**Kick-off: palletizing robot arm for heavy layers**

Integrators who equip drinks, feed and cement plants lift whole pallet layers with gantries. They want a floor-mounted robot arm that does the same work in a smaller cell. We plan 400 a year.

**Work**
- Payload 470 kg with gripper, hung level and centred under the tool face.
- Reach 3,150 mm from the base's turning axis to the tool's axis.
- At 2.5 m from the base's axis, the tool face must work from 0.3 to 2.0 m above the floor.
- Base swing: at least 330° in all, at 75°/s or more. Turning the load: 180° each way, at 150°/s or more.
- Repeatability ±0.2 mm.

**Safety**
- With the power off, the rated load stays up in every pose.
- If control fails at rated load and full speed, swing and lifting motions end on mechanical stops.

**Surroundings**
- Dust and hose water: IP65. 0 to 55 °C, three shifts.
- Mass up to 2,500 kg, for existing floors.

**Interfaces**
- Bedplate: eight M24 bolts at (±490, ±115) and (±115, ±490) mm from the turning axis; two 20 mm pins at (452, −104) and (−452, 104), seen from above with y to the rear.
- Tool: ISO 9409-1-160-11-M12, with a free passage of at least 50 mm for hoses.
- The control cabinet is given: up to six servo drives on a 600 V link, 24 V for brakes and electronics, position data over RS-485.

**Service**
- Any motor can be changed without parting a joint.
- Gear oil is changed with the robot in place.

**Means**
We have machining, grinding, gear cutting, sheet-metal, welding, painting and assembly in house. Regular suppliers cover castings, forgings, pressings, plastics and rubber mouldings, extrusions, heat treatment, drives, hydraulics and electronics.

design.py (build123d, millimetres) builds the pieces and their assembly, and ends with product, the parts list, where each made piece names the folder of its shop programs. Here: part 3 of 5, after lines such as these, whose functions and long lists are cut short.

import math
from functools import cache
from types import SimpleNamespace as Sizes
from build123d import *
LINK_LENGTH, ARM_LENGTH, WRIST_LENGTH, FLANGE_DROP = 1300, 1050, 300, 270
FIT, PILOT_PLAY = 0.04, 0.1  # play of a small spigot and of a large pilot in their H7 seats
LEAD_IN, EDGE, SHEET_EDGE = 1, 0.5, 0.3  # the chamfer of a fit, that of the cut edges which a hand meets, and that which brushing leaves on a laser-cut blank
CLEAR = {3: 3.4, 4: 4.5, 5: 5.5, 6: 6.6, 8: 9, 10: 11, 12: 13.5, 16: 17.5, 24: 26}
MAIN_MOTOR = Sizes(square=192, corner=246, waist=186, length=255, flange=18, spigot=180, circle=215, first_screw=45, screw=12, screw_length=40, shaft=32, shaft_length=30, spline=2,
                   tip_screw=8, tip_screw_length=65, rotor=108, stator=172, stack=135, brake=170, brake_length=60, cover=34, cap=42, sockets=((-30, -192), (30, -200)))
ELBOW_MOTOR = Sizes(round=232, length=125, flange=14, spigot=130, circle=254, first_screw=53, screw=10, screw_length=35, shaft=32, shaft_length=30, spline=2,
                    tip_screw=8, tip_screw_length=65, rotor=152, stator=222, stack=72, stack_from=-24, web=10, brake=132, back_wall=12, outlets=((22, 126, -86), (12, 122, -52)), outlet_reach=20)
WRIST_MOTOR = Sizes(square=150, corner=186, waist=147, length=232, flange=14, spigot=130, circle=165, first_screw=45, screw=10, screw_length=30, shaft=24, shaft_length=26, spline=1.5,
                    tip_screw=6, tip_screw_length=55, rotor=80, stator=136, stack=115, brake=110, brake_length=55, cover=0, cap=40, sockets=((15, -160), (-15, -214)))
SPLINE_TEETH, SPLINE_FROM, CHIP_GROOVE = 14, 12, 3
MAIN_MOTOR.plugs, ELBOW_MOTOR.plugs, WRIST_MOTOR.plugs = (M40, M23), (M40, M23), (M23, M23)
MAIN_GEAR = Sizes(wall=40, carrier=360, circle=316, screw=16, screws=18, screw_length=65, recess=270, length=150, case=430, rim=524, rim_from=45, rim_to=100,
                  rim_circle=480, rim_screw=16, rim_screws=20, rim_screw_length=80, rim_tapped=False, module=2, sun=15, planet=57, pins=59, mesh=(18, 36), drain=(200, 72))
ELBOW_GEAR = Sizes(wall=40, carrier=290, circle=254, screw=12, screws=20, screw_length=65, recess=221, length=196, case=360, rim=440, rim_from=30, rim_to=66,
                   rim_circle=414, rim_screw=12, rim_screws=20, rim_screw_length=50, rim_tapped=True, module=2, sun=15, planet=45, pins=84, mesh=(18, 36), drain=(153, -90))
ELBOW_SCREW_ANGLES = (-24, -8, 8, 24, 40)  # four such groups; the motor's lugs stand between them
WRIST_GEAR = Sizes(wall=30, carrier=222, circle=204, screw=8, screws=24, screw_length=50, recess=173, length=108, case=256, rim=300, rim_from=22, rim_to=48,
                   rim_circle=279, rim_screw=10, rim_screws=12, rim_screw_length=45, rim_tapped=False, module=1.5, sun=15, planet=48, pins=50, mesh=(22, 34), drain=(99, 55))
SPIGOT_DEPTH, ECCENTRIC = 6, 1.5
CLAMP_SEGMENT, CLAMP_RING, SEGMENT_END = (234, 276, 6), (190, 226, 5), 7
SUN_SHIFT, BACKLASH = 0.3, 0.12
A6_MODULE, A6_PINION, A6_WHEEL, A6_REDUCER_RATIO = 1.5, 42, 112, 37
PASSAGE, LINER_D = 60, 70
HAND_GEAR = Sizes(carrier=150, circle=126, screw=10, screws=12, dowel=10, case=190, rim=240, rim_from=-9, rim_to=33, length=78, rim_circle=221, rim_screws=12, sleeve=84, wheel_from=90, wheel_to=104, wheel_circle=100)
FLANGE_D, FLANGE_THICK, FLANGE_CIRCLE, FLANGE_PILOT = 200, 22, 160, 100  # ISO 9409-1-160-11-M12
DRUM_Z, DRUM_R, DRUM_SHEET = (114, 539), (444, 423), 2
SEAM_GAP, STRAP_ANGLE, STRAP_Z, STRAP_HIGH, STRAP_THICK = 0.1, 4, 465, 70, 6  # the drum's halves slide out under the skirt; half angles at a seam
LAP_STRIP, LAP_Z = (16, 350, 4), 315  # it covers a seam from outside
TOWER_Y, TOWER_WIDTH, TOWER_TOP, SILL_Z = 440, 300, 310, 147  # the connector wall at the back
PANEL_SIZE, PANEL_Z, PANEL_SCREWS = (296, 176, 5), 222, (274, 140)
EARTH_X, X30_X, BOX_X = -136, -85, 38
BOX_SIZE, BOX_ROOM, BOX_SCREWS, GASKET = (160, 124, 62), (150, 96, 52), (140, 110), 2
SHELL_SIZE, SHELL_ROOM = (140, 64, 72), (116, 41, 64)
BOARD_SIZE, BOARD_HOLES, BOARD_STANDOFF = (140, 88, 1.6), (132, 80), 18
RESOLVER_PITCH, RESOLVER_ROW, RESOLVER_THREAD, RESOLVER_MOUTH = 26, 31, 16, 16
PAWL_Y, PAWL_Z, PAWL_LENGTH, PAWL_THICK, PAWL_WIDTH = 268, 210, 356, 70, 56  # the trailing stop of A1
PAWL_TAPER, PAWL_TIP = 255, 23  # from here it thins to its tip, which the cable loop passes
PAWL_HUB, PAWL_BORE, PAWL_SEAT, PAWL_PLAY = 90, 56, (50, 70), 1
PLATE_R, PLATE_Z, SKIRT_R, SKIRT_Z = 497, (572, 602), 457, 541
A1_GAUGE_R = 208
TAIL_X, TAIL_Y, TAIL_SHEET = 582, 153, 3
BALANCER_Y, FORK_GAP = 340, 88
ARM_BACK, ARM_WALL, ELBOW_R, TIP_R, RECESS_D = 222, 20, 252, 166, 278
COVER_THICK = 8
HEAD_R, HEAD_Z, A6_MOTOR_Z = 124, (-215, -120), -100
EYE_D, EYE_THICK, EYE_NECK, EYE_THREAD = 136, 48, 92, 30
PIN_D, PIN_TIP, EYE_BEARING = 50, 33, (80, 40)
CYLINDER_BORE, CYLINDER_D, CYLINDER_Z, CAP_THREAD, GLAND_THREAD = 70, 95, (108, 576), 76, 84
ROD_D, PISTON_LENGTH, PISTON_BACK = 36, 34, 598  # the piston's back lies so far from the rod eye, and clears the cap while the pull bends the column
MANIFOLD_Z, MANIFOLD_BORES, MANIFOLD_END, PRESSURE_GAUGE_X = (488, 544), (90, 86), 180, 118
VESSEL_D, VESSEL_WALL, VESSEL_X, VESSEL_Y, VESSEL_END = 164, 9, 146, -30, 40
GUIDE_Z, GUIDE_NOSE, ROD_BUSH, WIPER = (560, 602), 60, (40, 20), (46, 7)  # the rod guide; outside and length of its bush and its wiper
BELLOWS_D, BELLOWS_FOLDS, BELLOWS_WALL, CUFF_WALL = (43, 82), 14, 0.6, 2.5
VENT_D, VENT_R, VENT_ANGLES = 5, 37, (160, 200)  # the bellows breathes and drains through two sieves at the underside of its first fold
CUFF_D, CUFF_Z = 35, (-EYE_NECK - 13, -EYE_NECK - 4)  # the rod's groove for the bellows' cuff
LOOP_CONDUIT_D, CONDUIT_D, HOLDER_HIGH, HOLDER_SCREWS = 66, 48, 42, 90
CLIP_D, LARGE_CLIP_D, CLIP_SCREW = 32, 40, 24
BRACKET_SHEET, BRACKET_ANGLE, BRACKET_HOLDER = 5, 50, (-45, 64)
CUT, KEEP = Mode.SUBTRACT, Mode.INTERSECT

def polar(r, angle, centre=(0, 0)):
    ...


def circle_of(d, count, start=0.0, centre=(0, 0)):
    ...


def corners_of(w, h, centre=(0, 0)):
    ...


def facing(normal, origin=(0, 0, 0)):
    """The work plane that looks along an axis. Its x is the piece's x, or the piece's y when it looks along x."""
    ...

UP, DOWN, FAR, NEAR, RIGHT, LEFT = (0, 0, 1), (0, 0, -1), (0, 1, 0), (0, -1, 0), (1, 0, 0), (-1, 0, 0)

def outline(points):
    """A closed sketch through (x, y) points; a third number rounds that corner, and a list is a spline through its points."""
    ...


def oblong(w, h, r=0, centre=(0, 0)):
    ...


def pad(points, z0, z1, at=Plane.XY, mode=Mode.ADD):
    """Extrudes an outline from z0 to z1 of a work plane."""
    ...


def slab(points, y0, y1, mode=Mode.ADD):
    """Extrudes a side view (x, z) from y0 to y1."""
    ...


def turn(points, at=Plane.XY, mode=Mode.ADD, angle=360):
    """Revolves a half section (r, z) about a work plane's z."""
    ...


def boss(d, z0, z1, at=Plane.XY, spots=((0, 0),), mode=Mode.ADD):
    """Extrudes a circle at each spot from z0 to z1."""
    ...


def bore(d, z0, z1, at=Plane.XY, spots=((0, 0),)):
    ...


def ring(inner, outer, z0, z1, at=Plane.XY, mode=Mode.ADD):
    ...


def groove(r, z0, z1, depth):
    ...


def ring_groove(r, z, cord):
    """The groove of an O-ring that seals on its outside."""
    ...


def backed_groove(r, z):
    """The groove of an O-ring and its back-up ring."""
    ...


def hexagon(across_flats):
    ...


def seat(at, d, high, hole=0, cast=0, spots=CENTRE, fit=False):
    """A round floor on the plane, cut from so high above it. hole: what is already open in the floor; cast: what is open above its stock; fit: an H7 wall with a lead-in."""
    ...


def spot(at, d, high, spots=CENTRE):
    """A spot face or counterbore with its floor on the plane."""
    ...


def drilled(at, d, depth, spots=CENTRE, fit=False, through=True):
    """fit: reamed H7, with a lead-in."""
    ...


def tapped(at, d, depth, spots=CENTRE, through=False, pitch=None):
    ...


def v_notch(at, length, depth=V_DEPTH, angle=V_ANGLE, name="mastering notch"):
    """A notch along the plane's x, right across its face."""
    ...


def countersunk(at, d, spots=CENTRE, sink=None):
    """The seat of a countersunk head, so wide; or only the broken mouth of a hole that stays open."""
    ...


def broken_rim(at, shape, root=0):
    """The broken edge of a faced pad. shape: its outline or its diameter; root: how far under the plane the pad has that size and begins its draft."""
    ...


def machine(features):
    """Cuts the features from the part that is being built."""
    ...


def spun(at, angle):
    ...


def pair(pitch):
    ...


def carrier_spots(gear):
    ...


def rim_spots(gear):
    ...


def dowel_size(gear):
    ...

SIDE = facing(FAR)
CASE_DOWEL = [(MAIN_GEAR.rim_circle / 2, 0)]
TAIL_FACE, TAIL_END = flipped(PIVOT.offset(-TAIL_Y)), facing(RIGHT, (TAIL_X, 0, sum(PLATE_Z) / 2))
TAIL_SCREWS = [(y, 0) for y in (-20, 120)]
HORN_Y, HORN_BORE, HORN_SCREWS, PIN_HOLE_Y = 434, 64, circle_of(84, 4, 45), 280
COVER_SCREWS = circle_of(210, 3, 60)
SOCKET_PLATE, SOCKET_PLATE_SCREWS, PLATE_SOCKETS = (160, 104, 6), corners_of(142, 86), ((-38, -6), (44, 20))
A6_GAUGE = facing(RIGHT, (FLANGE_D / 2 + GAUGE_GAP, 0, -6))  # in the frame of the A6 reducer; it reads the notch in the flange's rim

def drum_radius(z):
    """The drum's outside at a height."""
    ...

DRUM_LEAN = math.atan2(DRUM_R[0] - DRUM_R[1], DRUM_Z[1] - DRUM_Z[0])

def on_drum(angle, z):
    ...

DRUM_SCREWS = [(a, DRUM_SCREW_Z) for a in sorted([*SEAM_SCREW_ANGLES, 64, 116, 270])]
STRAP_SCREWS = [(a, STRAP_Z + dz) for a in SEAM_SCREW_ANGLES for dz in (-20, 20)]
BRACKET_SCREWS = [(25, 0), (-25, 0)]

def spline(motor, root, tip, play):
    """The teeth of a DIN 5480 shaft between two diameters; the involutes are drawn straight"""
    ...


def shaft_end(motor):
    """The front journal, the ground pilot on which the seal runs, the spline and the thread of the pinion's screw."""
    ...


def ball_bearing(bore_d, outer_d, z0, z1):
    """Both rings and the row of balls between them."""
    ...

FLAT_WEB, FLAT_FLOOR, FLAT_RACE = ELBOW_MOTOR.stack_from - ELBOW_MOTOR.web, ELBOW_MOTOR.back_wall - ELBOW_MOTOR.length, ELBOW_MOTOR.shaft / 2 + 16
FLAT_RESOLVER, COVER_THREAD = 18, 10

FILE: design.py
def make_flat_motor_rotor():
    m = ELBOW_MOTOR
    journal, back = m.shaft / 2 + 1.5, m.stack_from - m.stack
    with BuildPart() as rotor:
        turn([(0, -m.flange - 0.1), (journal + 3, -m.flange - 0.1), (journal + 3, m.stack_from), (m.rotor / 2, m.stack_from), (m.rotor / 2, back), (m.brake / 2 + 1, back), (m.brake / 2 + 1, FLAT_WEB),
              (journal + 3, FLAT_WEB), (journal + 3, FLAT_WEB - 2), (journal, FLAT_WEB - 2), (journal, FLAT_FLOOR + 1), (0, FLAT_FLOOR + 1)])
        shaft_end(m)
    return rotor.part


def make_flat_motor_brake():
    r, z, hub = ELBOW_MOTOR.brake / 2, FLAT_WEB - 2.1, FLAT_WEB - 1.1 - ELBOW_MOTOR.flange
    with BuildPart() as body:
        turn([(FLAT_RACE, z), (r, z), (r, FLAT_FLOOR), (FLAT_RACE, FLAT_FLOOR), *groove(FLAT_RACE, FLAT_FLOOR + FLAT_RESOLVER, hub, 6)])
    return body.part


def make_motor_socket(size):
    """Angled socket that can be turned on the motor; its mouth looks along +x."""
    with BuildPart() as socket:
        boss(size.stud, -5, 0)
        pad(oblong(size.body, size.body, 4), 0, size.high + size.body / 2 + 0.5)
        boss(size.thread, 0, size.reach, facing(RIGHT, (0, 0, size.high)))
    return socket.part


def make_motor_plug(size):
    r, nut, end = size.thread / 2, size.nut / 2, size.plug
    with BuildPart() as plug:
        turn([(0, 0), (r, 0), (r, -10), (nut, -10), (nut, 12), (nut - 1.5, 13), (nut - 1.5, end - 16), (nut - 3, end - 14), (nut - 3, end - 3), (nut - 5.5, end), (0, end)])
    return plug.part


# ================================================================ gears
def teeth(module, count, shift=0.0):
    """Involute teeth of 20 degrees; the first lies on +x."""
    pitch_r, pressure = module * count / 2, math.radians(20)
    base, tip, root = pitch_r * math.cos(pressure), pitch_r + module * (1 + shift), pitch_r - module * (1.25 - shift)
    unrolled = lambda r: math.tan(math.acos(min(base / r, 1))) - math.acos(min(base / r, 1))
    thick = module * (math.pi / 2 + 2 * shift * math.tan(pressure)) - BACKLASH
    half = lambda r: math.degrees(thick / (2 * pitch_r) + unrolled(pitch_r) - unrolled(r))
    foot = max(base, root)
    edges = []
    for k in range(count):
        a, after = 360 * k / count, 360 * (k + 1) / count
        for side in (-1, 1):
            edges.append(Edge.make_three_point_arc(*(polar(r, a + side * half(r)) for r in (foot, (foot + tip) / 2, tip))))
            if foot > root:
                edges.append(Edge.make_line(polar(root, a + side * half(foot)), polar(foot, a + side * half(foot))))
        edges += [Edge.make_line(polar(tip, a - half(tip)), polar(tip, a + half(tip))), Edge.make_line(polar(root, a + half(foot)), polar(root, after - half(foot)))]
    return Face(Wire(edges))


MAIN_PINION = Sizes(motor=MAIN_MOTOR, hub=48, module=MAIN_GEAR.module, count=MAIN_GEAR.sun, shift=SUN_SHIFT, neck=25, z0=MAIN_GEAR.wall + MAIN_GEAR.mesh[0] - 2, z1=MAIN_GEAR.wall + MAIN_GEAR.mesh[1] + 2)
A5_PINION = Sizes(motor=WRIST_MOTOR, hub=38, module=WRIST_GEAR.module, count=WRIST_GEAR.sun, shift=SUN_SHIFT, neck=19, z0=WRIST_GEAR.wall + WRIST_GEAR.mesh[0] - 2, z1=WRIST_GEAR.wall + WRIST_GEAR.mesh[1] + 2)
HAND_PINION = Sizes(motor=WRIST_MOTOR, hub=38, module=A6_MODULE, count=A6_PINION, shift=0, neck=38, z0=42, z1=61)
HUB_FROM = 5


def tip_radius(gear):
    return gear.module * (gear.count / 2 + 1 + gear.shift)


def pinion_outside(pinion):
    """Hub and neck, from the motor's end to the teeth; the hub's bevel lets the hob run out."""
    r, neck, end = pinion.hub / 2, pinion.neck / 2, pinion.motor.shaft_length + 6
    return [(r - 1, HUB_FROM), (r, HUB_FROM + 1), *([(r, end - 4), (r - 4, end), (neck, end)] if neck < r else []), (neck, pinion.z0)]


def pinion_inside(motor):
    """The lead-in, the pilot and the mouth of the spline."""
    r = motor.shaft / 2
    return [(r + 0.8, HUB_FROM), (r, HUB_FROM + 0.8), (r, SPLINE_FROM - 0.5), (r - motor.spline, SPLINE_FROM + 0.5)]


def pinion_spline(motor):
    """DIN 5480, in a closed hub; its flanks bear 35 MPa at peak torque."""
    return spline(motor, motor.shaft - 2.2 * motor.spline, motor.shaft - 0.1 * motor.spline, 0)


def make_pinion(pinion):
    motor = pinion.motor
    r, hole, floor = motor.shaft / 2, CLEAR[motor.tip_screw], motor.shaft_length
    with BuildPart() as gear:
        extrude(Plane.XY.offset(pinion.z0) * teeth(pinion.module, pinion.count, pinion.shift), pinion.z1 - pinion.z0, dir=UP)
        turn([(0, HUB_FROM), *pinion_outside(pinion), (0, pinion.z0)])
        turn([(0, HUB_FROM), *pinion_inside(motor), (r - motor.spline, floor - CHIP_GROOVE), (r + 0.5, floor - CHIP_GROOVE), (r + 0.5, floor), (hole / 2, floor), (hole / 2, pinion.z1), (0, pinion.z1)], mode=CUT)
        pad(pinion_spline(motor), SPLINE_FROM - 1, floor - 1, mode=CUT)
    return gear.part


WHEEL_SCREWS = circle_of(HAND_GEAR.wheel_circle, 6, 30)
WHEEL_THICK = HAND_GEAR.wheel_to - HAND_GEAR.wheel_from
WHEEL_CUTS = [drilled(Plane.XY.offset(WHEEL_THICK), CLEAR[5], WHEEL_THICK, WHEEL_SCREWS)]


def make_a6_wheel():
    with BuildPart() as wheel:
        extrude(teeth(A6_MODULE, A6_WHEEL), WHEEL_THICK, dir=UP)
        turn([(0, 0), (HAND_GEAR.sleeve / 2 + 0.8, 0), (HAND_GEAR.sleeve / 2, 0.8), (HAND_GEAR.sleeve / 2, WHEEL_THICK), (0, WHEEL_THICK)], mode=CUT)
        machine(WHEEL_CUTS)
    return wheel.part


# ================================================================ cycloidal reducers (bought)
def reducer_zones(gear):
    """Radial height and width of the main bearings, and where the discs begin and end."""
    high = round(0.28 * (gear.case - gear.carrier))
    return high, 1.5 * high, gear.mesh[1] + 18, gear.length - 9 - 1.5 * high


def crank_distance(gear):
    return gear.module * (gear.sun + gear.planet) / 2


def crank_spots(gear):
    return circle_of(2 * crank_distance(gear), 3)


def post_spots(gear):
    return circle_of(0.62 * gear.carrier, 3, 60)


def make_reducer_case(gear):
    high, _, front, back = reducer_zones(gear)
    r, outer, end = gear.carrier / 2, (gear.case - PILOT_PLAY) / 2, gear.length - 3
    with BuildPart() as case:
        turn([(r + high, 12), (outer, 12), (outer, gear.rim_from), (gear.rim / 2, gear.rim_from, 2), (gear.rim / 2, gear.rim_to), (outer, gear.rim_to),
              *ring_groove(outer, gear.rim_to + 10, 4), (outer, end - 2), (outer - 1, end), (r + high, end), (r + high, back), (r + 0.72 * high, back), (r + 0.72 * high, front), (r + high, front)])
        bore(gear.rim_screw if gear.rim_tapped else CLEAR[gear.rim_screw], gear.rim_from - 1, gear.rim_to + 1, spots=rim_spots(gear))
        if gear is MAIN_GEAR:  # the case of A1 is dowelled to the base, and has the notch that the gauge cartridge finds at A1 = 0
            bore(dowel_size(gear) + 0.4, gear.rim_to - 17, gear.rim_to + 1, spots=CASE_DOWEL)
            machine([v_notch(spun(facing(DOWN, (-A1_GAUGE_R, 0, 12)), 180), 24)])
    return case.part


def make_reducer_carrier(gear):
    high, wide, front, back = reducer_zones(gear)
    r, room, floor, crank = gear.carrier / 2 - FIT / 2, gear.recess / 2, gear.mesh[1] + 3, round(0.09 * gear.carrier)
    pilot = (gear.carrier - PILOT_PLAY) / 2
    with BuildPart() as carrier:
        turn([(room, 0), (room + 2, 0), (room + 2, 2.3), (room + 6, 2.3), (room + 6, 0), (pilot - 1, 0), (pilot, 1), (pilot, SPIGOT_DEPTH + 1), (r, SPIGOT_DEPTH + 3), (r, front), (20, front), (20, floor), (room, floor)])
        turn([(20, back), (r, back), (r, back + wide + 0.05), (r + 0.25 * high, back + wide + 0.05), (r + 0.25 * high, gear.length), (20, gear.length)])
        ring(2 * r - 2, 2 * r + 0.5 * high, front - wide - 3, front - wide - 0.05)
        boss(0.24 * gear.carrier, front, back, spots=post_spots(gear))
        bore(crank + 0.06, floor - 1, gear.length - 8, spots=crank_spots(gear))
        bore(gear.screw, -1, gear.screw_length - gear.wall + 4, spots=carrier_spots(gear))
        bore(dowel_size(gear) + 0.4, -1, 17, spots=[(gear.circle / 2, 0)])
    return carrier.part


def make_reducer_crank(gear):
    """Crankshaft with its spur gear and two opposed eccentrics; a gap between two teeth lies on -x."""
    _, _, front, back = reducer_zones(gear)
    crank, middle = round(0.09 * gear.carrier), (front + back) / 2
    with BuildPart() as shaft:
        extrude(spun(Plane.XY.offset(gear.mesh[0]), 180 + 180 / gear.planet) * teeth(gear.module, gear.planet, -SUN_SHIFT), gear.mesh[1] - gear.mesh[0], dir=UP)
        boss(crank, gear.mesh[1], gear.length - 9)
        boss(crank + 12, front + 0.5, middle, spots=[(ECCENTRIC, 0)])
        boss(crank + 12, middle, back - 0.5, spots=[(-ECCENTRIC, 0)])
        for z0, z1 in ((front + 0.1, front + 0.95), (middle - 0.95, middle + 0.95), (back - 0.95, back - 0.1)):  # thrust washers
            boss(crank + 20, z0, z1)
    return shaft.part


def make_reducer_disc(gear):
    high, _, front, back = reducer_zones(gear)
    thick = (back - front) / 2
    with BuildPart() as disc:
        ring(40, gear.carrier + 1.44 * high - 2 * ECCENTRIC - 0.6, 1, thick - 1)
        bore(0.24 * gear.carrier + 8, -1, thick + 1, spots=post_spots(gear))
        bore(round(0.09 * gear.carrier) + 12.1, -1, thick + 1, spots=crank_spots(gear))
    return disc.part


def make_reducer_bearing(gear):
    high, wide, _, _ = reducer_zones(gear)
    with BuildPart() as bearing:
        ball_bearing(gear.carrier + 0.02, gear.carrier + 2 * high, 0, wide)
    return bearing.part


def make_lip_seal(shaft, outer, wide):
    """Drawn free: the shaft spreads its lip."""
    a, b = shaft / 2, outer / 2
    with BuildPart() as seal:
        turn([(a + 1, 0), (b, 0), (b, wide), (b - 2, wide), (b - 2, 2), (a + 3, 2), (a + 3, wide - 1), (a - 1.1, wide - 1), (a - 1.1, wide - 3)])
    return seal.part


HAND_RACE, HAND_DISCS, FLANGE_DOWEL = 174, (30, 60), [(-HAND_GEAR.circle / 2, 0)]


def make_hand_reducer_case():
    g, outer = HAND_GEAR, (HAND_GEAR.case - PILOT_PLAY) / 2
    with BuildPart() as case:
        turn([(FLANGE_D / 2 + 1, g.rim_from), (g.rim / 2, g.rim_from, 2), (g.rim / 2, g.rim_to), (outer, g.rim_to), *ring_groove(outer, g.rim_to + 10, 4),
              (outer, g.length - 2), (outer - 1, g.length), (HAND_RACE / 2, g.length), (HAND_RACE / 2, HAND_DISCS[1]), (HAND_RACE / 2 - 3, HAND_DISCS[1]), (HAND_RACE / 2 - 3, HAND_DISCS[0]),
              (HAND_RACE / 2, HAND_DISCS[0]), (HAND_RACE / 2, 2), (FLANGE_D / 2 + 1, 2)])
        boss(20, -21, 0, A6_GAUGE)
        bore(12, -23, 1, A6_GAUGE)
        bore(CLEAR[8] + 0.5, g.rim_from - 1, g.rim_to + 1, spots=rim_spots(g))
    return case.part


def make_hand_reducer_carrier():
    g, r = HAND_GEAR, HAND_GEAR.carrier / 2 - FIT / 2
    front, back = HAND_DISCS
    with BuildPart() as carrier:
        turn([(LINER_D / 2 + 0.05, 1.5), (LINER_D / 2 + 0.8, 0), (44, 0), (44, 4), (50, 4), (50, 0), (r - 1, 0), (r, 1), (r, front - 17), (r + 3, front - 17), (r + 3, front - 14.05), (r, front - 14.05), (r, front), (46.03, front), (46.03, 12), (LINER_D / 2 + 0.05, 12)])
        turn([(46.03, back), (r, back), (r, back + 14.05), (r + 3, back + 14.05), (r + 3, g.length), (46.03, g.length)])
        boss(18, front, back, spots=circle_of(g.circle, 6))
        bore(g.screw, -1, 19, spots=carrier_spots(g))
        bore(g.dowel + FIT, -1, 13, spots=FLANGE_DOWEL)
    return carrier.part


def make_hand_reducer_sleeve():
    """The hollow input shaft with its eccentric."""
    g, (front, back) = HAND_GEAR, HAND_DISCS
    with BuildPart() as sleeve:
        turn([(37, 14), (46, 14), (46, front + 0.1), (49, front + 0.1), (49, back - 0.1), (46, back - 0.1), (46, g.length + 1), (57, g.length + 1), (57, g.wheel_from), (g.sleeve / 2 - FIT / 2, g.wheel_from),
              (g.sleeve / 2 - FIT / 2, g.wheel_to - 2), (37, g.wheel_to - 2)])
        bore(5, g.length + 1.5, g.wheel_from + 1, spots=WHEEL_SCREWS)
    return sleeve.part

def make_hand_reducer_disc():
    thick = (HAND_DISCS[1] - HAND_DISCS[0]) / 2
    with BuildPart() as disc:
        ring(98.1, HAND_GEAR.carrier - 1, 0, thick - 1)
        ring(HAND_GEAR.carrier - 2, HAND_RACE - 7, 1, thick - 1)
        bore(22, -1, thick + 1, spots=circle_of(HAND_GEAR.circle, 6))
    return disc.part


def make_hand_reducer_bearing():
    with BuildPart() as bearing:
        ball_bearing(HAND_GEAR.carrier + 0.02, HAND_RACE, 0, 14)
    return bearing.part


# ================================================================ tool flange and bore liner: z = 0 is the carrier's face
TOOL_FACE = facing(DOWN, (0, 0, -FLANGE_THICK))
TOOL_HOLES = circle_of(FLANGE_CIRCLE, 12)
FLANGE_OUTSIDE = [(FLANGE_D / 2 - 1, -FLANGE_THICK), (FLANGE_D / 2, 1 - FLANGE_THICK), (FLANGE_D / 2, -0.5), (FLANGE_D / 2 - 0.5, 0), (50 - PILOT_PLAY / 2, 0), (50 - PILOT_PLAY / 2, 2.5), (49.5, 3)]
FLANGE_INSIDE = [(44.5, 3), (44.5, -4), (PASSAGE / 2, -4), (PASSAGE / 2, 10 - FLANGE_THICK), (PASSAGE / 2 + 2, 8 - FLANGE_THICK), (FLANGE_PILOT / 2, 8 - FLANGE_THICK), (FLANGE_PILOT / 2, 1 - FLANGE_THICK), (FLANGE_PILOT / 2 + 1, -FLANGE_THICK)]
FLANGE_CUTS = [spot(TOOL_FACE.offset(-12), 17.5, 12.5, carrier_spots(HAND_GEAR)), countersunk(TOOL_FACE, 17.5, carrier_spots(HAND_GEAR)), countersunk(TOOL_FACE, 12, TOOL_HOLES[1:]),
               tapped(TOOL_FACE, 12, 14, TOOL_HOLES[1:]), drilled(TOOL_FACE, 12, 13, TOOL_HOLES[:1], fit=True, through=False)]  # ISO 9409-1-160-11-M12; blind, because the oil seal lies behind
FLANGE_JIG = [drilled(TOOL_FACE.offset(-12), CLEAR[HAND_GEAR.screw], 10, carrier_spots(HAND_GEAR)), drilled(Plane.XY, HAND_GEAR.dowel, 13, FLANGE_DOWEL, fit=True, through=False)]
A6_NOTCH = v_notch(spun(facing(RIGHT, (FLANGE_D / 2, 0, -FLANGE_THICK / 2)), 90), FLANGE_THICK + 10)


def make_tool_flange():
    with BuildPart() as flange:
        turn(FLANGE_OUTSIDE + FLANGE_INSIDE)
        machine([*FLANGE_CUTS, *FLANGE_JIG, A6_NOTCH])
    return flange.part


LINER_RING_Z, LINER_TOP = 6, HEAD_Z[1] + FLANGE_DROP - FLANGE_THICK
LINER_OUTSIDE = [(43, -3.8), (43, 0), (LINER_D / 2, 0), *ring_groove(LINER_D / 2, LINER_RING_Z, 3), (LINER_D / 2, LINER_TOP - 3), (LINER_D / 2 - 1, LINER_TOP)]


def make_bore_liner():
    with BuildPart() as liner:
        turn([(PASSAGE / 2, LINER_OUTSIDE[0][1]), *LINER_OUTSIDE, (PASSAGE / 2, LINER_TOP)])
    return liner.part


# ================================================================ counterbalance
EYE_NECK_WIDTH, EYE_HOLE, EYE_STOCK = 56, 64, 3
PRESS = 0.06  # of the bearings in the eyes, and of the pins in column and base
EYE_FAR, EYE_END = SIDE.offset(EYE_THICK / 2), Plane.XY.offset(EYE_NECK)
EYE_CUTS = [seat(SIDE.offset(-EYE_THICK / 2 - 1), EYE_BEARING[0] - 8, EYE_THICK + 1, EYE_HOLE, EYE_HOLE),
            seat(SIDE.offset(-EYE_BEARING[1] / 2), EYE_BEARING[0] - PRESS, (EYE_THICK + EYE_BEARING[1]) / 2, EYE_BEARING[0] - 8, fit=True),
            seat(EYE_END, 78, EYE_STOCK + 0.5), tapped(EYE_END, EYE_THREAD, 36)]


def eye_casting():
    with BuildPart() as eye:
        with BuildSketch(SIDE) as sketch:
            Circle(EYE_D / 2)
            Rectangle(EYE_NECK_WIDTH, EYE_NECK + EYE_STOCK, align=(Align.CENTER, Align.MAX))
            fillet(sketch.vertices().filter_by(lambda v: -EYE_NECK + 1 < v.Y < -1), 16)
        extrude(amount=EYE_THICK / 2, taper=2)
        mirror(about=Plane.XZ)
        turn([(0, -EYE_THICK), (EYE_HOLE / 2 + 2, -EYE_THICK), (EYE_HOLE / 2, 0), (EYE_HOLE / 2 + 2, EYE_THICK), (0, EYE_THICK)], SIDE, CUT)
    return eye.part


def make_eye():
    with BuildPart() as eye:
        add(eye_casting())
        machine(EYE_CUTS)
    return eye.part


def make_eye_bearing_outer():
    d, w = EYE_BEARING
    with BuildPart() as race:
        turn([(34, -w / 2), (d / 2, -w / 2, 1), (d / 2, w / 2, 1), (34, w / 2), (34, w / 2 - 4), (28.03, w / 2 - 4), (28.03, 4 - w / 2), (34, 4 - w / 2)])
    return race.part


def make_eye_bearing_inner():
    w = EYE_BEARING[1]
    with BuildPart() as race:
        turn([(PIN_D / 2, -w / 2, 1), (31, -w / 2), (31, 3.95 - w / 2), (28, 3.95 - w / 2), (28, w / 2 - 3.95), (31, w / 2 - 3.95), (31, w / 2), (PIN_D / 2, w / 2, 1)])
    return race.part


def stud(d, tip, shoulder):
    """A turned thread from its chamfered tip to the relief at its shoulder."""
    way = math.copysign(1, shoulder - tip)
    return [(d / 2 - 1.5, tip), (d / 2, tip + 1.5 * way), (d / 2, shoulder - 4 * way), (d / 2 - 1.5, shoulder - 4 * way), (d / 2 - 1.5, shoulder)]


CAP_END = CYLINDER_Z[0] + 19
CAP_OUTSIDE = [*stud(EYE_THREAD, EYE_NECK - 32, EYE_NECK), (CYLINDER_D / 2 - 2, EYE_NECK), (CYLINDER_D / 2, EYE_NECK + 2), (CYLINDER_D / 2, CYLINDER_Z[0]), *stud(CAP_THREAD, CAP_END, CYLINDER_Z[0])[::-1]]
BREATHER = facing(NEAR, (0, 1.5 - CYLINDER_D / 2, (EYE_NECK + CYLINDER_Z[0]) / 2))  # the idle chamber breathes through a filter
CAP_CUTS = [spot(BREATHER, 13, 2), tapped(BREATHER, 8, 9), drilled(BREATHER, 5, 28, through=False)]
CAP_JIG = [drilled(Plane.XY.offset(CAP_END), 6, CAP_END - BREATHER.origin.Z + 3, [(0, -22)], through=False),
           drilled(facing(DOWN, (0, 0, EYE_NECK)), 6, 6, [(38, 0), (-38, 0)], through=False)]  # the vent, and holes for a pin spanner


def make_cylinder_cap():
    with BuildPart() as cap:
        turn([(0, EYE_NECK - 32), *CAP_OUTSIDE, (0, CAP_END)])
        machine(CAP_CUTS + CAP_JIG)
    return cap.part


PORT_Z = sum(MANIFOLD_Z) / 2
# The manifold's bore is stepped: its galleries open into the wider part, which passes the front O-ring without touching it
REAR_JOURNAL, FRONT_JOURNAL = (d / 2 - FIT for d in MANIFOLD_BORES)
CHANNEL_R, MANIFOLD_RINGS = 40.5, (PORT_Z - 18.5, PORT_Z + 18.5)
CYLINDER_OUTSIDE = [(CYLINDER_D / 2, CYLINDER_Z[0]), (CYLINDER_D / 2, MANIFOLD_Z[0]), (REAR_JOURNAL, MANIFOLD_Z[0]), *backed_groove(REAR_JOURNAL, MANIFOLD_RINGS[0]), (REAR_JOURNAL, PORT_Z - 12),
                    (FRONT_JOURNAL, PORT_Z - 9), *groove(FRONT_JOURNAL, PORT_Z - 8, PORT_Z + 9, FRONT_JOURNAL - CHANNEL_R), *backed_groove(FRONT_JOURNAL, MANIFOLD_RINGS[1]),
                    (FRONT_JOURNAL, MANIFOLD_Z[1] - 3), *stud(GLAND_THREAD, CYLINDER_Z[1], MANIFOLD_Z[1] - 3)[::-1]]
CYLINDER_INSIDE = [(CYLINDER_BORE / 2 + 1, CYLINDER_Z[1]), (CYLINDER_BORE / 2, CYLINDER_Z[1] - 4), (CYLINDER_BORE / 2, CAP_END + 5), (CAP_THREAD / 2, CAP_END + 5), (CAP_THREAD / 2, CYLINDER_Z[0])]
CYLINDER_JIG = [drilled(facing(way, (0, 0, PORT_Z + 4)).offset(CHANNEL_R), 8, 7) for way in (NEAR, FAR, LEFT, RIGHT)]


def make_cylinder_tube():
    with BuildPart() as tube:
        turn(CYLINDER_OUTSIDE + CYLINDER_INSIDE)
        machine(CYLINDER_JIG)
    return tube.part


VESSELS = [(VESSEL_X, VESSEL_Y), (-VESSEL_X, VESSEL_Y)]
MANIFOLD_ENDS = [facing(way, (way[0] * MANIFOLD_END, VESSEL_Y, PORT_Z)) for way in (RIGHT, LEFT)]
MANIFOLD_HALF = [(MANIFOLD_END, VESSEL_Y - 32, 10), (MANIFOLD_END, VESSEL_Y + 32, 10), (82, VESSEL_Y + 32, 20), (40, 62, 30)]
MANIFOLD_OUTLINE = MANIFOLD_HALF + [(-x, y, r) for x, y, r in MANIFOLD_HALF[::-1]]
MANIFOLD_STEP = PORT_Z + 10
MANIFOLD_CUTS = [seat(facing(DOWN, (0, 0, MANIFOLD_STEP)), MANIFOLD_BORES[0], MANIFOLD_STEP - MANIFOLD_Z[0], fit=True),
                 seat(facing(DOWN, (0, 0, MANIFOLD_Z[1] + 1)), MANIFOLD_BORES[1], MANIFOLD_Z[1] + 1 - MANIFOLD_STEP, fit=True),
                 tapped(facing(DOWN, (0, 0, MANIFOLD_Z[0])), 27, 18, [(x, -y) for x, y in VESSELS]),
                 *(f for at in MANIFOLD_ENDS for f in (tapped(at, 18, 14), drilled(at, 14, MANIFOLD_END - 20))),
                 broken_rim(facing(DOWN, (0, 0, MANIFOLD_Z[0])), [(x, -y, r) for x, y, r in MANIFOLD_OUTLINE]), broken_rim(Plane.XY.offset(MANIFOLD_Z[1]), MANIFOLD_OUTLINE)]
PRESSURE_PORT = facing(FAR, (PRESSURE_GAUGE_X, MANIFOLD_HALF[1][1], PORT_Z))  # beside the filling valve; the dial looks sideways in every pose
MANIFOLD_JIG = [tapped(PRESSURE_PORT, 18, 14), drilled(PRESSURE_PORT, 6, 30)]


def make_manifold():
    with BuildPart() as block:
        pad(MANIFOLD_OUTLINE, *MANIFOLD_Z)
        machine(MANIFOLD_CUTS + MANIFOLD_JIG)
    return block.part


# The nut seats on the manifold, and the oil holds the rod guide's collar against it. The guide's spigot seals in the honed bore.
COLLAR_END, GLAND_END = CYLINDER_Z[1] + 5, GUIDE_Z[1] - 10
GLAND_SEAT = COLLAR_END + 0.4
GLAND_OUTSIDE = [(52, MANIFOLD_Z[1]), (53, MANIFOLD_Z[1] + 1), (53, GLAND_END - 1), (52, GLAND_END)]
GLAND_INSIDE = [(GUIDE_NOSE / 2 + 0.5, GLAND_END), (GUIDE_NOSE / 2 + 0.5, GLAND_SEAT), (GLAND_THREAD / 2, GLAND_SEAT), (GLAND_THREAD / 2, MANIFOLD_Z[1])]
GLAND_CUTS = [drilled(Plane.XY.offset(GLAND_END), 6, 5, pair(95), through=False)]  # for a pin spanner
SPIGOT_R, GLAND_RING_Z = CYLINDER_BORE / 2 - FIT, GUIDE_Z[0] + 6.5
ROD_SEAL_Z, WIPER_Z = GUIDE_Z[0] + 11, GUIDE_Z[1] - WIPER[1]
BUSH_Z = WIPER_Z - ROD_BUSH[1]
GUIDE_OUTSIDE = [(SPIGOT_R - 0.6, GUIDE_Z[0]), (SPIGOT_R, GUIDE_Z[0] + 1), *backed_groove(SPIGOT_R, GLAND_RING_Z), (SPIGOT_R, CYLINDER_Z[1]), (40, CYLINDER_Z[1]), (40, COLLAR_END),
                 (GUIDE_NOSE / 2, COLLAR_END), (GUIDE_NOSE / 2, GUIDE_Z[1] - 1), (GUIDE_NOSE / 2 - 1, GUIDE_Z[1])]
GUIDE_FRONT = [(WIPER[0] / 2 + 0.5, GUIDE_Z[1]), (WIPER[0] / 2, GUIDE_Z[1] - 0.8), (WIPER[0] / 2, WIPER_Z), (ROD_BUSH[0] / 2 + 0.5, WIPER_Z), (ROD_BUSH[0] / 2, WIPER_Z - 1), (ROD_BUSH[0] / 2, BUSH_Z)]
GUIDE_REAR = [(ROD_D / 2 + 0.15, BUSH_Z), (ROD_D / 2 + 0.15, ROD_SEAL_Z), (ROD_D / 2 + 5, ROD_SEAL_Z), (ROD_D / 2 + 5, ROD_SEAL_Z - 7.2), (ROD_D / 2 + 4.7, ROD_SEAL_Z - 7.2),
              (ROD_D / 2 + 4.7, GUIDE_Z[0])]  # the rod seal snaps over a bead and the oil holds it on its shoulder


def make_rod_guide():
    with BuildPart() as guide:
        turn(GUIDE_OUTSIDE + GUIDE_FRONT + GUIDE_REAR)
    return guide.part


def make_wiper():
    a, b, high = ROD_D / 2, WIPER[0] / 2 + 0.05, WIPER[1]
    with BuildPart() as wiper:
        turn([(a + 1, 0), (b, 0), (b, high - 1), (b - 1.5, high - 1), (b - 2.5, 3), (a + 0.8, high), (a - 0.3, high)])
    return wiper.part


def make_breather():
    with BuildPart() as breather:
        turn([(2, -7), (4, -7), (4, 0), (6, 0), (6, 3), (9, 3), (9, 24, 2), (0, 24), (0, 20), (2, 20)])
        extrude(Plane.XY.offset(3) * (outline(hexagon(19)) - Face(Wire.make_circle(5))), 6, dir=UP)
    return breather.part


def make_gland():
    with BuildPart() as gland:
        turn(GLAND_OUTSIDE + GLAND_INSIDE)
        machine(GLAND_CUTS)
    return gland.part


# The rod and the piston: z = 0 is the rod eye's centre.
PISTON_FRONT = PISTON_LENGTH - PISTON_BACK
ROD_RING_Z, PISTON_NOSE = PISTON_FRONT + 5.5, PISTON_FRONT + 12  # the nose centres the rod, and an O-ring in it keeps the oil from the thread
ROD_OUTSIDE = [*stud(EYE_THREAD, 1 - PISTON_BACK, PISTON_FRONT), (ROD_D / 2 - 0.6, PISTON_FRONT), (ROD_D / 2, PISTON_FRONT + 0.6), *backed_groove(ROD_D / 2, ROD_RING_Z),
               *groove(ROD_D / 2, *CUFF_Z, (ROD_D - CUFF_D) / 2), (ROD_D / 2, -EYE_NECK - 2), (ROD_D / 2 - 0.8, -EYE_NECK), *stud(EYE_THREAD, 32 - EYE_NECK, -EYE_NECK)[::-1]]
PISTON_R, PISTON_SEAL_Z = CYLINDER_BORE / 2 - 0.15, 6 - PISTON_BACK
GUIDE_RING_Z, GUIDE_RING = 19 - PISTON_BACK, (1.5, 9.5)  # it runs in the oil, and keeps the iron off the bore
PISTON_OUTSIDE = [(PISTON_R - 1, -PISTON_BACK), (PISTON_R, 1 - PISTON_BACK), *groove(PISTON_R, PISTON_SEAL_Z, PISTON_SEAL_Z + 7.2, 4.85),
                  *groove(PISTON_R, GUIDE_RING_Z, GUIDE_RING_Z + GUIDE_RING[1] + 0.2, GUIDE_RING[0] - 0.15), (PISTON_R, PISTON_FRONT - 1), (PISTON_R - 1, PISTON_FRONT),
                  (25, PISTON_FRONT), (25, PISTON_NOSE - 0.5), (24.5, PISTON_NOSE)]
PISTON_INSIDE = [(ROD_D / 2 + 1, PISTON_NOSE), (ROD_D / 2 + 0.03, PISTON_NOSE - 2), (ROD_D / 2 + 0.03, PISTON_FRONT), (EYE_THREAD / 2, PISTON_FRONT), (EYE_THREAD / 2, -PISTON_BACK)]
PISTON_JIG = [drilled(facing(DOWN, (0, 0, -PISTON_BACK)), 6, 6, pair(48), through=False)]  # for a pin spanner


def make_piston_rod():
    with BuildPart() as rod:
        turn([(0, ROD_OUTSIDE[0][1]), *ROD_OUTSIDE, (0, ROD_OUTSIDE[-1][1])])
    return rod.part


def make_piston():
    with BuildPart() as piston:
        turn(PISTON_OUTSIDE + PISTON_INSIDE)
        machine(PISTON_JIG)
    return piston.part


def make_cup_seal(inner):
    a = inner / 2
    with BuildPart() as seal:
        turn([(a + 0.3, 0), (a + 4.7, 0), (a + 5.35, 2), (a + 5.35, 7), (a + 3.7, 7), (a + 2.5, 4.5), (a + 1.3, 7), (a - 0.35, 7), (a - 0.35, 2)])
    return seal.part


def make_guide_ring():
    """Split, so that it springs into its groove."""
    with BuildPart() as band:
        turn(oblong(GUIDE_RING[0] - 0.02, GUIDE_RING[1], 0, ((CYLINDER_BORE - GUIDE_RING[0]) / 2 - 0.01, GUIDE_RING[1] / 2)), angle=356)
    return band.part


def make_flat_ring(inner, outer, thick):
    with BuildPart() as washer:
        ring(inner, outer, 0, thick)
    return washer.part


def make_accumulator():
    z = MANIFOLD_Z[0]
    with BuildPart() as vessel:
        turn([(0, VESSEL_END - 36), (13, VESSEL_END - 36, 5), (13, VESSEL_END - 10), (19, VESSEL_END - 10, 2), (19, VESSEL_END), (VESSEL_D / 2, VESSEL_END, 50), (VESSEL_D / 2, z - 42, 58), (21, z - 42), (21, z),
              (13.5, z), (13.5, z + 16), (7, z + 16), (7, z - 54), (VESSEL_D / 2 - VESSEL_WALL, z - 54, 52), (VESSEL_D / 2 - VESSEL_WALL, VESSEL_END + 12, 52), (0, VESSEL_END + 12)])
        extrude(Plane.XY.offset(z - 26) * (outline(hexagon(46)) - Face(Wire.make_circle(20))), 22, dir=UP)
    return vessel.part


def make_bellows(span):
    """One cuff is clamped on the guide, the other in the rod's groove. Its 540 mm of cloth close to 24 mm with the link arm upright, and open to 340 mm at the end of A2."""
    (inner, outer), t = (d / 2 for d in BELLOWS_D), BELLOWS_WALL
    start, end, tip, nose, rod = GUIDE_Z[1] + 1, span + CUFF_Z[0] + 1, span + CUFF_Z[1], GUIDE_NOSE / 2 - 0.1, CUFF_D / 2 - 0.1
    half = (end - start) / BELLOWS_FOLDS / 2
    crests = [start + half * (2 * k + 1) for k in range(BELLOWS_FOLDS)]
    outside = [p for z in crests for p in ((outer, z - t), (outer, z + t), (inner + t, z + half))][:-1]
    inside = [p for z in crests for p in ((outer - t, z), (inner, z + half - t), (inner, z + half + t))][:-2]
    with BuildPart() as bellows:
        turn([(nose, start + t), (nose, GLAND_END + 1), (nose + CUFF_WALL, GLAND_END + 1), (nose + CUFF_WALL, start), *outside, (rod + CUFF_WALL, end), (rod + CUFF_WALL, tip), (rod, tip), (rod, end - t), *inside[::-1]])
        bore(VENT_D, start, crests[0], spots=[polar(VENT_R, angle) for angle in VENT_ANGLES])
    return bellows.part


def make_bellows_clip(seat_d):
    """Ear clamp, closed on a cuff"""
    cuff = seat_d + 2 * CUFF_WALL - 0.4
    with BuildPart() as clip:
        ring(cuff, cuff + 1.6, 0, 7)
        pad(oblong(8, 4, 1, (0, cuff / 2 + 2.2)), 0, 7)
    return clip.part


def make_pressure_gauge():
    with BuildPart() as gauge:
        boss(18, -12, 0)
        pad(hexagon(24), 0, 10)
        turn([(0, 10), (20, 10, 3), (20, 30, 1), (17, 30), (17, 28), (0, 28)])
    return gauge.part


def make_filling_valve():
    with BuildPart() as valve:
        boss(18, -12, 0)
        pad(hexagon(24), 0, 9)
        turn([(0, 9), (9, 9), (9, 26, 2), (0, 26)])
    return valve.part


# The pins: z = 0 is the middle of the eye.
BEARING_HALF = EYE_BEARING[1] / 2
PIVOT_PIN_OUTSIDE = [(PIN_D / 2 - 1, -120), ((PIN_D + PRESS) / 2, -117), ((PIN_D + PRESS) / 2, -2 * BEARING_HALF), (31, -2 * BEARING_HALF), (31, -BEARING_HALF), (PIN_D / 2 - 0.005, -BEARING_HALF),
                     (PIN_D / 2 - 0.005, BEARING_HALF - 2), (PIN_D / 2 - 1, BEARING_HALF - 1)]
PIVOT_PIN_TAP = tapped(Plane.XY.offset(BEARING_HALF - 1), 12, 24)
HORN_FACE = HORN_Y - BALANCER_Y
# The crank pin runs at the bearing's diameter into the inner boss, so that it has no notch there: 90 MPa of bending at 260 bar.
CRANK_PIN_OUTSIDE = [(PIN_D / 2 - 1, -BEARING_HALF - PIN_TIP), (PIN_D / 2 - 0.015, 2 - BEARING_HALF - PIN_TIP), (PIN_D / 2 - 0.015, BEARING_HALF + 0.4),
                     (HORN_BORE / 2 - 1, BEARING_HALF + 0.4), (HORN_BORE / 2 - FIT / 2, BEARING_HALF + 1.4), (HORN_BORE / 2 - FIT / 2, HORN_FACE), (52, HORN_FACE), (52, HORN_FACE + 9), (51, HORN_FACE + 10)]
CRANK_PIN_CUTS = [drilled(Plane.XY.offset(HORN_FACE + 10), CLEAR[8], 10, HORN_SCREWS)]
PIVOT_CAP_OUTSIDE = [(31, 0), (31, 5), (44, 5), (44, 11), (41, 14)]


def make_pivot_pin():
    with BuildPart() as pin:
        turn([(0, PIVOT_PIN_OUTSIDE[0][1]), *PIVOT_PIN_OUTSIDE, (0, PIVOT_PIN_OUTSIDE[-1][1])])
        machine([PIVOT_PIN_TAP])
    return pin.part


def make_crank_pin():
    with BuildPart() as pin:
        turn([(0, CRANK_PIN_OUTSIDE[0][1]), *CRANK_PIN_OUTSIDE, (0, CRANK_PIN_OUTSIDE[-1][1])])
        machine(CRANK_PIN_CUTS)
    return pin.part


def make_pivot_cap():
    with BuildPart() as cap:
        turn([(CLEAR[12] / 2, 0), *PIVOT_CAP_OUTSIDE, (CLEAR[12] / 2, 14)])
    return cap.part


# ================================================================ sheet pieces
NOTCH_ANGLE, NOTCH_TOP = 21, TOWER_TOP + 2 * PANEL_SIZE[2] + 3  # for the connector wall


def make_drum_half(start):
    """Half of the drum, from the seam at this angle to the other one."""
    with BuildPart() as drum:
        turn([(DRUM_R[0] - DRUM_SHEET, DRUM_Z[0]), (DRUM_R[0], DRUM_Z[0]), (DRUM_R[1], DRUM_Z[1]), (DRUM_R[1] - DRUM_SHEET, DRUM_Z[1])], spun(Plane.XY, start + SEAM_GAP), angle=180 - 2 * SEAM_GAP)
        if start < 90:
            turn([(400, 100), (460, 100), (460, NOTCH_TOP), (400, NOTCH_TOP)], spun(Plane.XY, 90 - NOTCH_ANGLE), CUT, 2 * NOTCH_ANGLE)
        for d, angle, z in drum_holes(start):
            bore(d, -5, 2, on_drum(angle, z))
    return drum.part


def drum_holes(start):
    return [(CLEAR[d] + 1, angle, z) for d, screws in ((8, DRUM_SCREWS), (6, STRAP_SCREWS)) for angle, z in screws if 0 < angle - start < 180]


STRAP_JIG = [tapped(on_drum(angle, z).offset(-DRUM_SHEET), 6, STRAP_THICK, through=True) for angle, z in STRAP_SCREWS if not 90 < angle < 270]


def make_drum_strap():
    ends = [STRAP_Z - STRAP_HIGH / 2, STRAP_Z + STRAP_HIGH / 2]
    with BuildPart() as strap:
        face = [(drum_radius(z) - DRUM_SHEET, z) for z in ends]
        turn(face + [polar(-STRAP_THICK, math.degrees(DRUM_LEAN), p) for p in face[::-1]], spun(Plane.XY, -STRAP_ANGLE), angle=2 * STRAP_ANGLE)
        machine(STRAP_JIG)
    return strap.part


def make_lap_strip():
    with BuildPart() as strip:
        pad(oblong(*LAP_STRIP[:2], 2), 0, LAP_STRIP[2])
        chamfer(strip.edges().group_by(Axis.Z)[-1], SHEET_EDGE)
    return strip.part


def make_clamp_segment():
    inner, outer, thick = CLAMP_SEGMENT
    first, last = ELBOW_SCREW_ANGLES[0] - SEGMENT_END, ELBOW_SCREW_ANGLES[-1] + SEGMENT_END
    with BuildPart() as clamp:
        turn([(inner / 2, 0), (outer / 2, 0), (outer / 2, thick), (inner / 2, thick)], spun(Plane.XY, first), angle=last - first)
        bore(CLEAR[ELBOW_GEAR.screw], -1, thick + 1, spots=carrier_spots(ELBOW_GEAR)[:len(ELBOW_SCREW_ANGLES)])
    return clamp.part


CLAMP_RING_JIG = [drilled(Plane.XY.offset(CLAMP_RING[2]), CLEAR[WRIST_GEAR.screw], CLAMP_RING[2], carrier_spots(WRIST_GEAR))]


def make_clamp_ring():
    with BuildPart() as clamp:
        ring(*CLAMP_RING[:2], 0, CLAMP_RING[2])
        machine(CLAMP_RING_JIG)
    return clamp.part


# The trailing stop lies on one buffer until the column's lug tips it over to the other. The lug overlaps it by 96 mm there.
# An overrun at rated load and speed, 7.8 kJ, crushes the buffer by two fifths; the stop then lies on its anvil, and the lug still overlaps it by 55 mm, flat on 19 cm2.
PAWL_CUTS = [seat(Plane.XY.offset(-1), PAWL_BORE, PAWL_THICK + 1, fit=True)]
PAWL_SLOPE = [(-PAWL_TAPER, PAWL_THICK), (-PAWL_LENGTH, PAWL_TIP)]


def pawl_blank():
    with BuildSketch() as blank:
        add(outline(oblong(PAWL_WIDTH, PAWL_LENGTH, 3, (0, -PAWL_LENGTH / 2))))
        Circle(PAWL_HUB / 2)
        fillet(blank.vertices().filter_by(lambda v: -PAWL_HUB / 2 < v.Y < -10), 30)
    return blank.face()


def make_trailing_stop():
    blank = pawl_blank()
    with BuildPart() as pawl:
        extrude(blank, PAWL_THICK, dir=UP)
        pad([*PAWL_SLOPE, (-PAWL_LENGTH, PAWL_THICK)], -PAWL_WIDTH, PAWL_WIDTH, facing(RIGHT), CUT)
        machine(PAWL_CUTS)
    return pawl.part


STOP_PIN_HEAD = PAWL_THICK + PAWL_PLAY
STOP_PIN_OUTSIDE = [(PAWL_SEAT[0] / 2 - 1, 2 - PAWL_SEAT[1]), ((PAWL_SEAT[0] + PRESS) / 2, 5 - PAWL_SEAT[1]), ((PAWL_SEAT[0] + PRESS) / 2, 0), (PAWL_BORE / 2 - 0.6, 0), (PAWL_BORE / 2 - 0.05, 1),
                    (PAWL_BORE / 2 - 0.05, STOP_PIN_HEAD), (34, STOP_PIN_HEAD), (34, STOP_PIN_HEAD + 6), (32, STOP_PIN_HEAD + 8)]


def make_stop_pin():
    with BuildPart() as pin:
        turn([(0, STOP_PIN_OUTSIDE[0][1]), *STOP_PIN_OUTSIDE, (0, STOP_PIN_OUTSIDE[-1][1])])
    return pin.part


HOOD_FOOT, HOOD_KNEE, HOOD_R, HOOD_ANGLE, HOOD_SLOPE = PLATE_Z[0] + 2, 668, 200, 32, 170


def hood_line(out):
    """The slot cover in side view, so far outside its inner face: foot, corner with its radius, and upper edge."""
    r = HOOD_R + out
    arc_end = polar(r, HOOD_ANGLE, (TAIL_X - HOOD_R, HOOD_KNEE))
    return [(TAIL_X + out, HOOD_FOOT), (TAIL_X + out, HOOD_KNEE + r * math.tan(math.radians(HOOD_ANGLE / 2)), r), polar(HOOD_SLOPE, 90 + HOOD_ANGLE, arc_end)]


# The cheek has a slot for each of the two lower ribs.
CHEEK_OUTLINE = [*hood_line(TAIL_SHEET), (380, 918, 60), (290, 865, 80), (262, 829), (428, 826, 6), (428, 798, 6), (216, 801), (216, 715), (310, 712, 6), (310, 684, 6), (216, 686),
                 (216, 645), (262, 616), (470, 606), (478, 606), (478, HOOD_FOOT)]


def make_tail_cheek():
    with BuildPart() as cheek:
        slab(CHEEK_OUTLINE, -TAIL_Y - TAIL_SHEET, -TAIL_Y)
        chamfer(cheek.faces().filter_by(Axis.Y).edges(), SHEET_EDGE)
        bore(CLEAR[12] + 1.5, -1, 5, TAIL_FACE)
    return cheek.part


def make_slot_cover():
    with BuildPart() as cover:
        slab(hood_line(0) + hood_line(TAIL_SHEET)[::-1], -TAIL_Y, TAIL_Y)
        ends = cover.faces().filter_by(lambda f: abs(f.area - 2 * TAIL_Y * TAIL_SHEET) < 1)
        chamfer([e for e in (*ends.edges(), *cover.edges().group_by(Axis.Y)[-1]) if e.length > 2 * TAIL_SHEET], SHEET_EDGE)
        bore(CLEAR[8] + 1, -1, 5, TAIL_END, TAIL_SCREWS)
    return cover.part


BRACKET_X, BRACKET_FOOT, BRACKET_SHELF, BRACKET_REACH = (-100, 40), 14, 30, 112
BRACKET_SEAT = Plane((BRACKET_HOLDER[0], -BRACKET_SHELF, BRACKET_HOLDER[1]), (polar(1, BRACKET_ANGLE)[0], 0, polar(1, BRACKET_ANGLE)[1]), NEAR)


def make_conduit_bracket():
    """An angle: its foot lies on z = 0, and its shelf carries a conduit holder at a slant."""
    t = BRACKET_SHEET
    with BuildPart() as bracket:
        pad([(BRACKET_FOOT, 0), (BRACKET_FOOT, t), (t - BRACKET_SHELF, t, t), (t - BRACKET_SHELF, BRACKET_REACH), (-BRACKET_SHELF, BRACKET_REACH), (-BRACKET_SHELF, 0, 2 * t)], *BRACKET_X, facing(RIGHT))
        bore(CLEAR[8], -1, t + 1, spots=BRACKET_SCREWS)
        bore(CLEAR[8], -t - 1, 1, BRACKET_SEAT, pair(HOLDER_SCREWS))
    return bracket.part


SOCKET_PLATE_FACE = Plane.XY.offset(SOCKET_PLATE[2])
SOCKET_PLATE_JIG = [tapped(SOCKET_PLATE_FACE, size.stud, SOCKET_PLATE[2], [p], True, 1) for size, p in zip(ELBOW_MOTOR.plugs, PLATE_SOCKETS)]


def make_socket_plate():
    """It stays on the motor's leads, and passes edgewise through the hand hole when the motor is changed."""
    with BuildPart() as plate:
        pad(oblong(*SOCKET_PLATE[:2], 10), 0, SOCKET_PLATE[2])
        bore(CLEAR[6], -1, SOCKET_PLATE[2] + 1, spots=SOCKET_PLATE_SCREWS)
        machine(SOCKET_PLATE_JIG)
    return plate.part


COVER_OUTSIDE = [(RECESS_D / 2 - 1.1, 0), (RECESS_D / 2 - 0.1, 1), *ring_groove(RECESS_D / 2 - 0.1, 4, 3), (RECESS_D / 2 - 0.1, COVER_THICK)]
COUNTERSINK = 11.4


def make_elbow_cover():
    with BuildPart() as cover:
        turn([(0, 0), *COVER_OUTSIDE, (0, COVER_THICK)])
        with Locations(*((*p, COVER_THICK) for p in COVER_SCREWS)):
            CounterSinkHole(CLEAR[5] / 2, COUNTERSINK / 2, counter_sink_angle=90)
    return cover.part


# ================================================================ connector panel, back shell and resolver box, on the plane of the connector wall
X30_WINDOW, X30_PITCH = (36, 112), (32, 130)  # heavy-duty housing, size 24 B
X30_SCREWS = corners_of(*X30_PITCH, (X30_X, 0))
RESOLVER_SOCKETS = [(BOX_X + RESOLVER_PITCH * k, -RESOLVER_ROW) for k in range(-2, 3)]
STANDOFFS = corners_of(*BOARD_HOLES, (BOX_X, 0))
PANEL_FACE = Plane.XY.offset(PANEL_SIZE[2])
PANEL_JIG = [tapped(PANEL_FACE, 5, PANEL_SIZE[2], corners_of(*BOX_SCREWS, (BOX_X, 0)), True), tapped(PANEL_FACE, 3, PANEL_SIZE[2], STANDOFFS, True), drilled(PANEL_FACE, CLEAR[4], PANEL_SIZE[2], X30_SCREWS)]
PANEL_ROOF = 40  # its top is folded in under the drum, and closes the wall's window


def panel_blank(beyond):
    """The flat panel, so much longer at its top."""
    x, y = PANEL_SIZE[0] / 2, PANEL_SIZE[1] / 2
    with BuildPart() as panel:
        pad([(x, y, 8), (-x, y, 8), (-x, -y - beyond), (x, -y - beyond)], 0, PANEL_SIZE[2])
        pad(oblong(*X30_WINDOW, 3, (X30_X, 0)), -1, 9, mode=CUT)
        bore(CLEAR[6], -1, 9, spots=corners_of(*PANEL_SCREWS))
        bore(CLEAR[8], -1, 9, spots=[(EARTH_X, 0)])
        bore(RESOLVER_THREAD + 0.6, -1, 9, spots=RESOLVER_SOCKETS)
    return panel.part


def make_connector_panel():
    (wide, high, t), blank = PANEL_SIZE, panel_blank(0)
    with BuildPart() as panel:
        add(blank)
        top = -high / 2
        pad([(top + 1, 0), (top - t, 0, t), (top - t, -PANEL_ROOF), (top - 2 * t, -PANEL_ROOF), (top - 2 * t, t, 2 * t), (top + 1, t)], -wide / 2, wide / 2, facing(RIGHT))
        machine(PANEL_JIG)
    return panel.part


LEDGE_WIDTH, LEDGE_HIGH = 2, 0.8 * GASKET  # box and shell stand on two ledges, which set the gasket's squeeze


def make_gasket(size, room, screws, d):
    with BuildPart() as gasket:
        pad(oblong(size[0], size[1] - 2 * LEDGE_WIDTH - 1, 4), 0, GASKET)
        pad(oblong(*room[:2], 11), -1, 3, mode=CUT)
        bore(CLEAR[d], -1, 3, spots=corners_of(*screws))
    return gasket.part


def make_box_gasket():
    return make_gasket(BOX_SIZE, BOX_ROOM, BOX_SCREWS, 5)


def make_shell_gasket():
    return make_gasket(SHELL_SIZE, SHELL_ROOM, X30_PITCH[::-1], 4)


def open_box(size, room):
    pad(oblong(*size[:2], 6), -LEDGE_HIGH, size[2])
    pad(oblong(size[0] + 2, size[1] - 2 * LEDGE_WIDTH), -LEDGE_HIGH, 0, mode=CUT)
    pad(oblong(*room[:2], 11), 0, room[2], mode=CUT)


# The back shell closes the wiring side of X30, and hangs on X30's screws. The five motor cables enter its side with their jackets on.
ENTRY = facing(NEAR, (-20, -SHELL_SIZE[1] / 2, SHELL_SIZE[2] / 2))
ENTRY_SIZE, ENTRY_HOLE, ENTRY_SCREWS = (64, 64, 18), 48, corners_of(52, 52)
SHELL_CUTS = [tapped(facing(DOWN), 4, 16, corners_of(*X30_PITCH[::-1])), seat(ENTRY.offset(-12), ENTRY_HOLE, 12), tapped(ENTRY, 4, 8.2, ENTRY_SCREWS)]


def make_back_shell():
    with BuildPart() as shell:
        open_box(SHELL_SIZE, SHELL_ROOM)
        machine(SHELL_CUTS)
    return shell.part


def make_cable_entry():
    with BuildPart() as frame:
        pad(oblong(*ENTRY_SIZE[:2], 6), 0, ENTRY_SIZE[2])
        for d, spots in ((18.5, circle_of(24, 3)), (10, circle_of(35, 3, 60)[::2]), (CLEAR[4], ENTRY_SCREWS)):
            bore(d, -1, ENTRY_SIZE[2] + 1, spots=spots)
    return frame.part


X31 = [(45, 0)]
BOX_CUTS = [drilled(facing(DOWN), CLEAR[5], BOX_SIZE[2], corners_of(*BOX_SCREWS)),
            tapped(Plane.XY.offset(BOX_SIZE[2]), 18, BOX_SIZE[2] - BOX_ROOM[2], X31, True)]


def make_resolver_box():
    with BuildPart() as box:
        open_box(BOX_SIZE, BOX_ROOM)
        machine(BOX_CUTS)
    return box.part


def make_resolver_board():
    with BuildPart() as board:
        pad(oblong(*BOARD_SIZE[:2]), 0, BOARD_SIZE[2])
        bore(3.2, -1, 3, spots=corners_of(*BOARD_HOLES))
    return board.part


def make_standoff():
    with BuildPart() as standoff:
        pad(hexagon(5.5), 0, BOARD_STANDOFF)
        boss(3, -5, 0)
        bore(3, 2, BOARD_STANDOFF)
    return standoff.part


def make_resolver_socket():
    """Shielded M12 socket to IEC 61076-2-101, soldered to the board; its shell takes the cable's screen to the panel, whose face is z = 0."""
    with BuildPart() as socket:
        turn([(0, -BOARD_STANDOFF), (7, -BOARD_STANDOFF), (7, 0), (RESOLVER_THREAD / 2, 0), (RESOLVER_THREAD / 2, RESOLVER_MOUTH - 1), (RESOLVER_THREAD / 2 - 1, RESOLVER_MOUTH),
              (6, RESOLVER_MOUTH), (6, 6), (4, 6), (4, RESOLVER_MOUTH - 1), (0, RESOLVER_MOUTH - 1)])
        pad(hexagon(19), -3, 0)
    return socket.part


def make_socket_nut():
    with BuildPart() as nut:
        pad(hexagon(19), 0, 3)
        bore(RESOLVER_THREAD, -1, 4)
    return nut.part

def make_motor_connector():
    """X30: bulkhead housing of size 24 B with a module for each motor."""
    with BuildPart() as housing:
        pad(oblong(45, 140, 5), 0, 4)
        pad(oblong(43, 120, 4), 4, 29)
        pad(oblong(34, 110, 2), -14, 0)
        pad(oblong(35, 110, 2), 14, 30, mode=CUT)
        boss(3, 14, 25, spots=[(x, 16 * k + y) for k in range(-2, 3) for x in (-10, 0, 10) for y in (-3.5, 3.5)])
        for side in (RIGHT, LEFT):  # the pegs of the locking levers
            boss(6, 20, 27, facing(side, (0, 0, 18)), [(-28, 0), (28, 0)])
        bore(CLEAR[4], -1, 5, spots=corners_of(*X30_PITCH))
    return housing.part


def make_data_connector():
    """X31: panel socket M17, 8 pins."""
    with BuildPart() as socket:
        boss(18, -10, 0)
        pad(hexagon(22), 0, 4)
        ring(13, 17, 4, 20)
    return socket.part


# ================================================================ clamps, buffers, plugs and fasteners (bought)
def make_conduit_holder(d):
    """A split ring on a foot; the conduit runs along x."""
    across = facing(RIGHT, (0, 0, HOLDER_HIGH))
    with BuildPart() as holder:
        pad(oblong(30, HOLDER_SCREWS + 18, 6), 0, 9)
        pad(oblong(26, 40), 8, HOLDER_HIGH - 10)
        boss(d + 8, -15, 15, across)
        bore(d, -16, 16, across)
        bore(CLEAR[8], -1, 10, spots=pair(HOLDER_SCREWS))
    return holder.part


def clip_eye(d):
    """The middle of a clip's loop; every size has its screw in the same place."""
    return Pos(0, (d - CLIP_D) / 2, d / 2 + 3)


def make_conduit_clip(d):
    """Rubber-lined P-clip; the conduit runs along x."""
    across = facing(RIGHT, clip_eye(d).position)
    with BuildPart() as clip:
        pad([(7.5, across.origin.Y + 4), (-7.5, across.origin.Y + 4), (-7.5, -CLIP_SCREW - 7.5, 6), (7.5, -CLIP_SCREW - 7.5, 6)], 0, 2.2)
        boss(d + 5, -8.5, 8.5, across)
        bore(d, -9, 9, across)
        bore(6.4, -1, 3, spots=[(0, -CLIP_SCREW)])
    return clip.part


def make_buffer(d, length, thread, stud_length):
    with BuildPart() as buffer:
        turn([(0, -stud_length), (thread / 2, -stud_length), (thread / 2, 0), (d / 2, 0), (d / 2, length, 4), (0, length)])
    return buffer.part
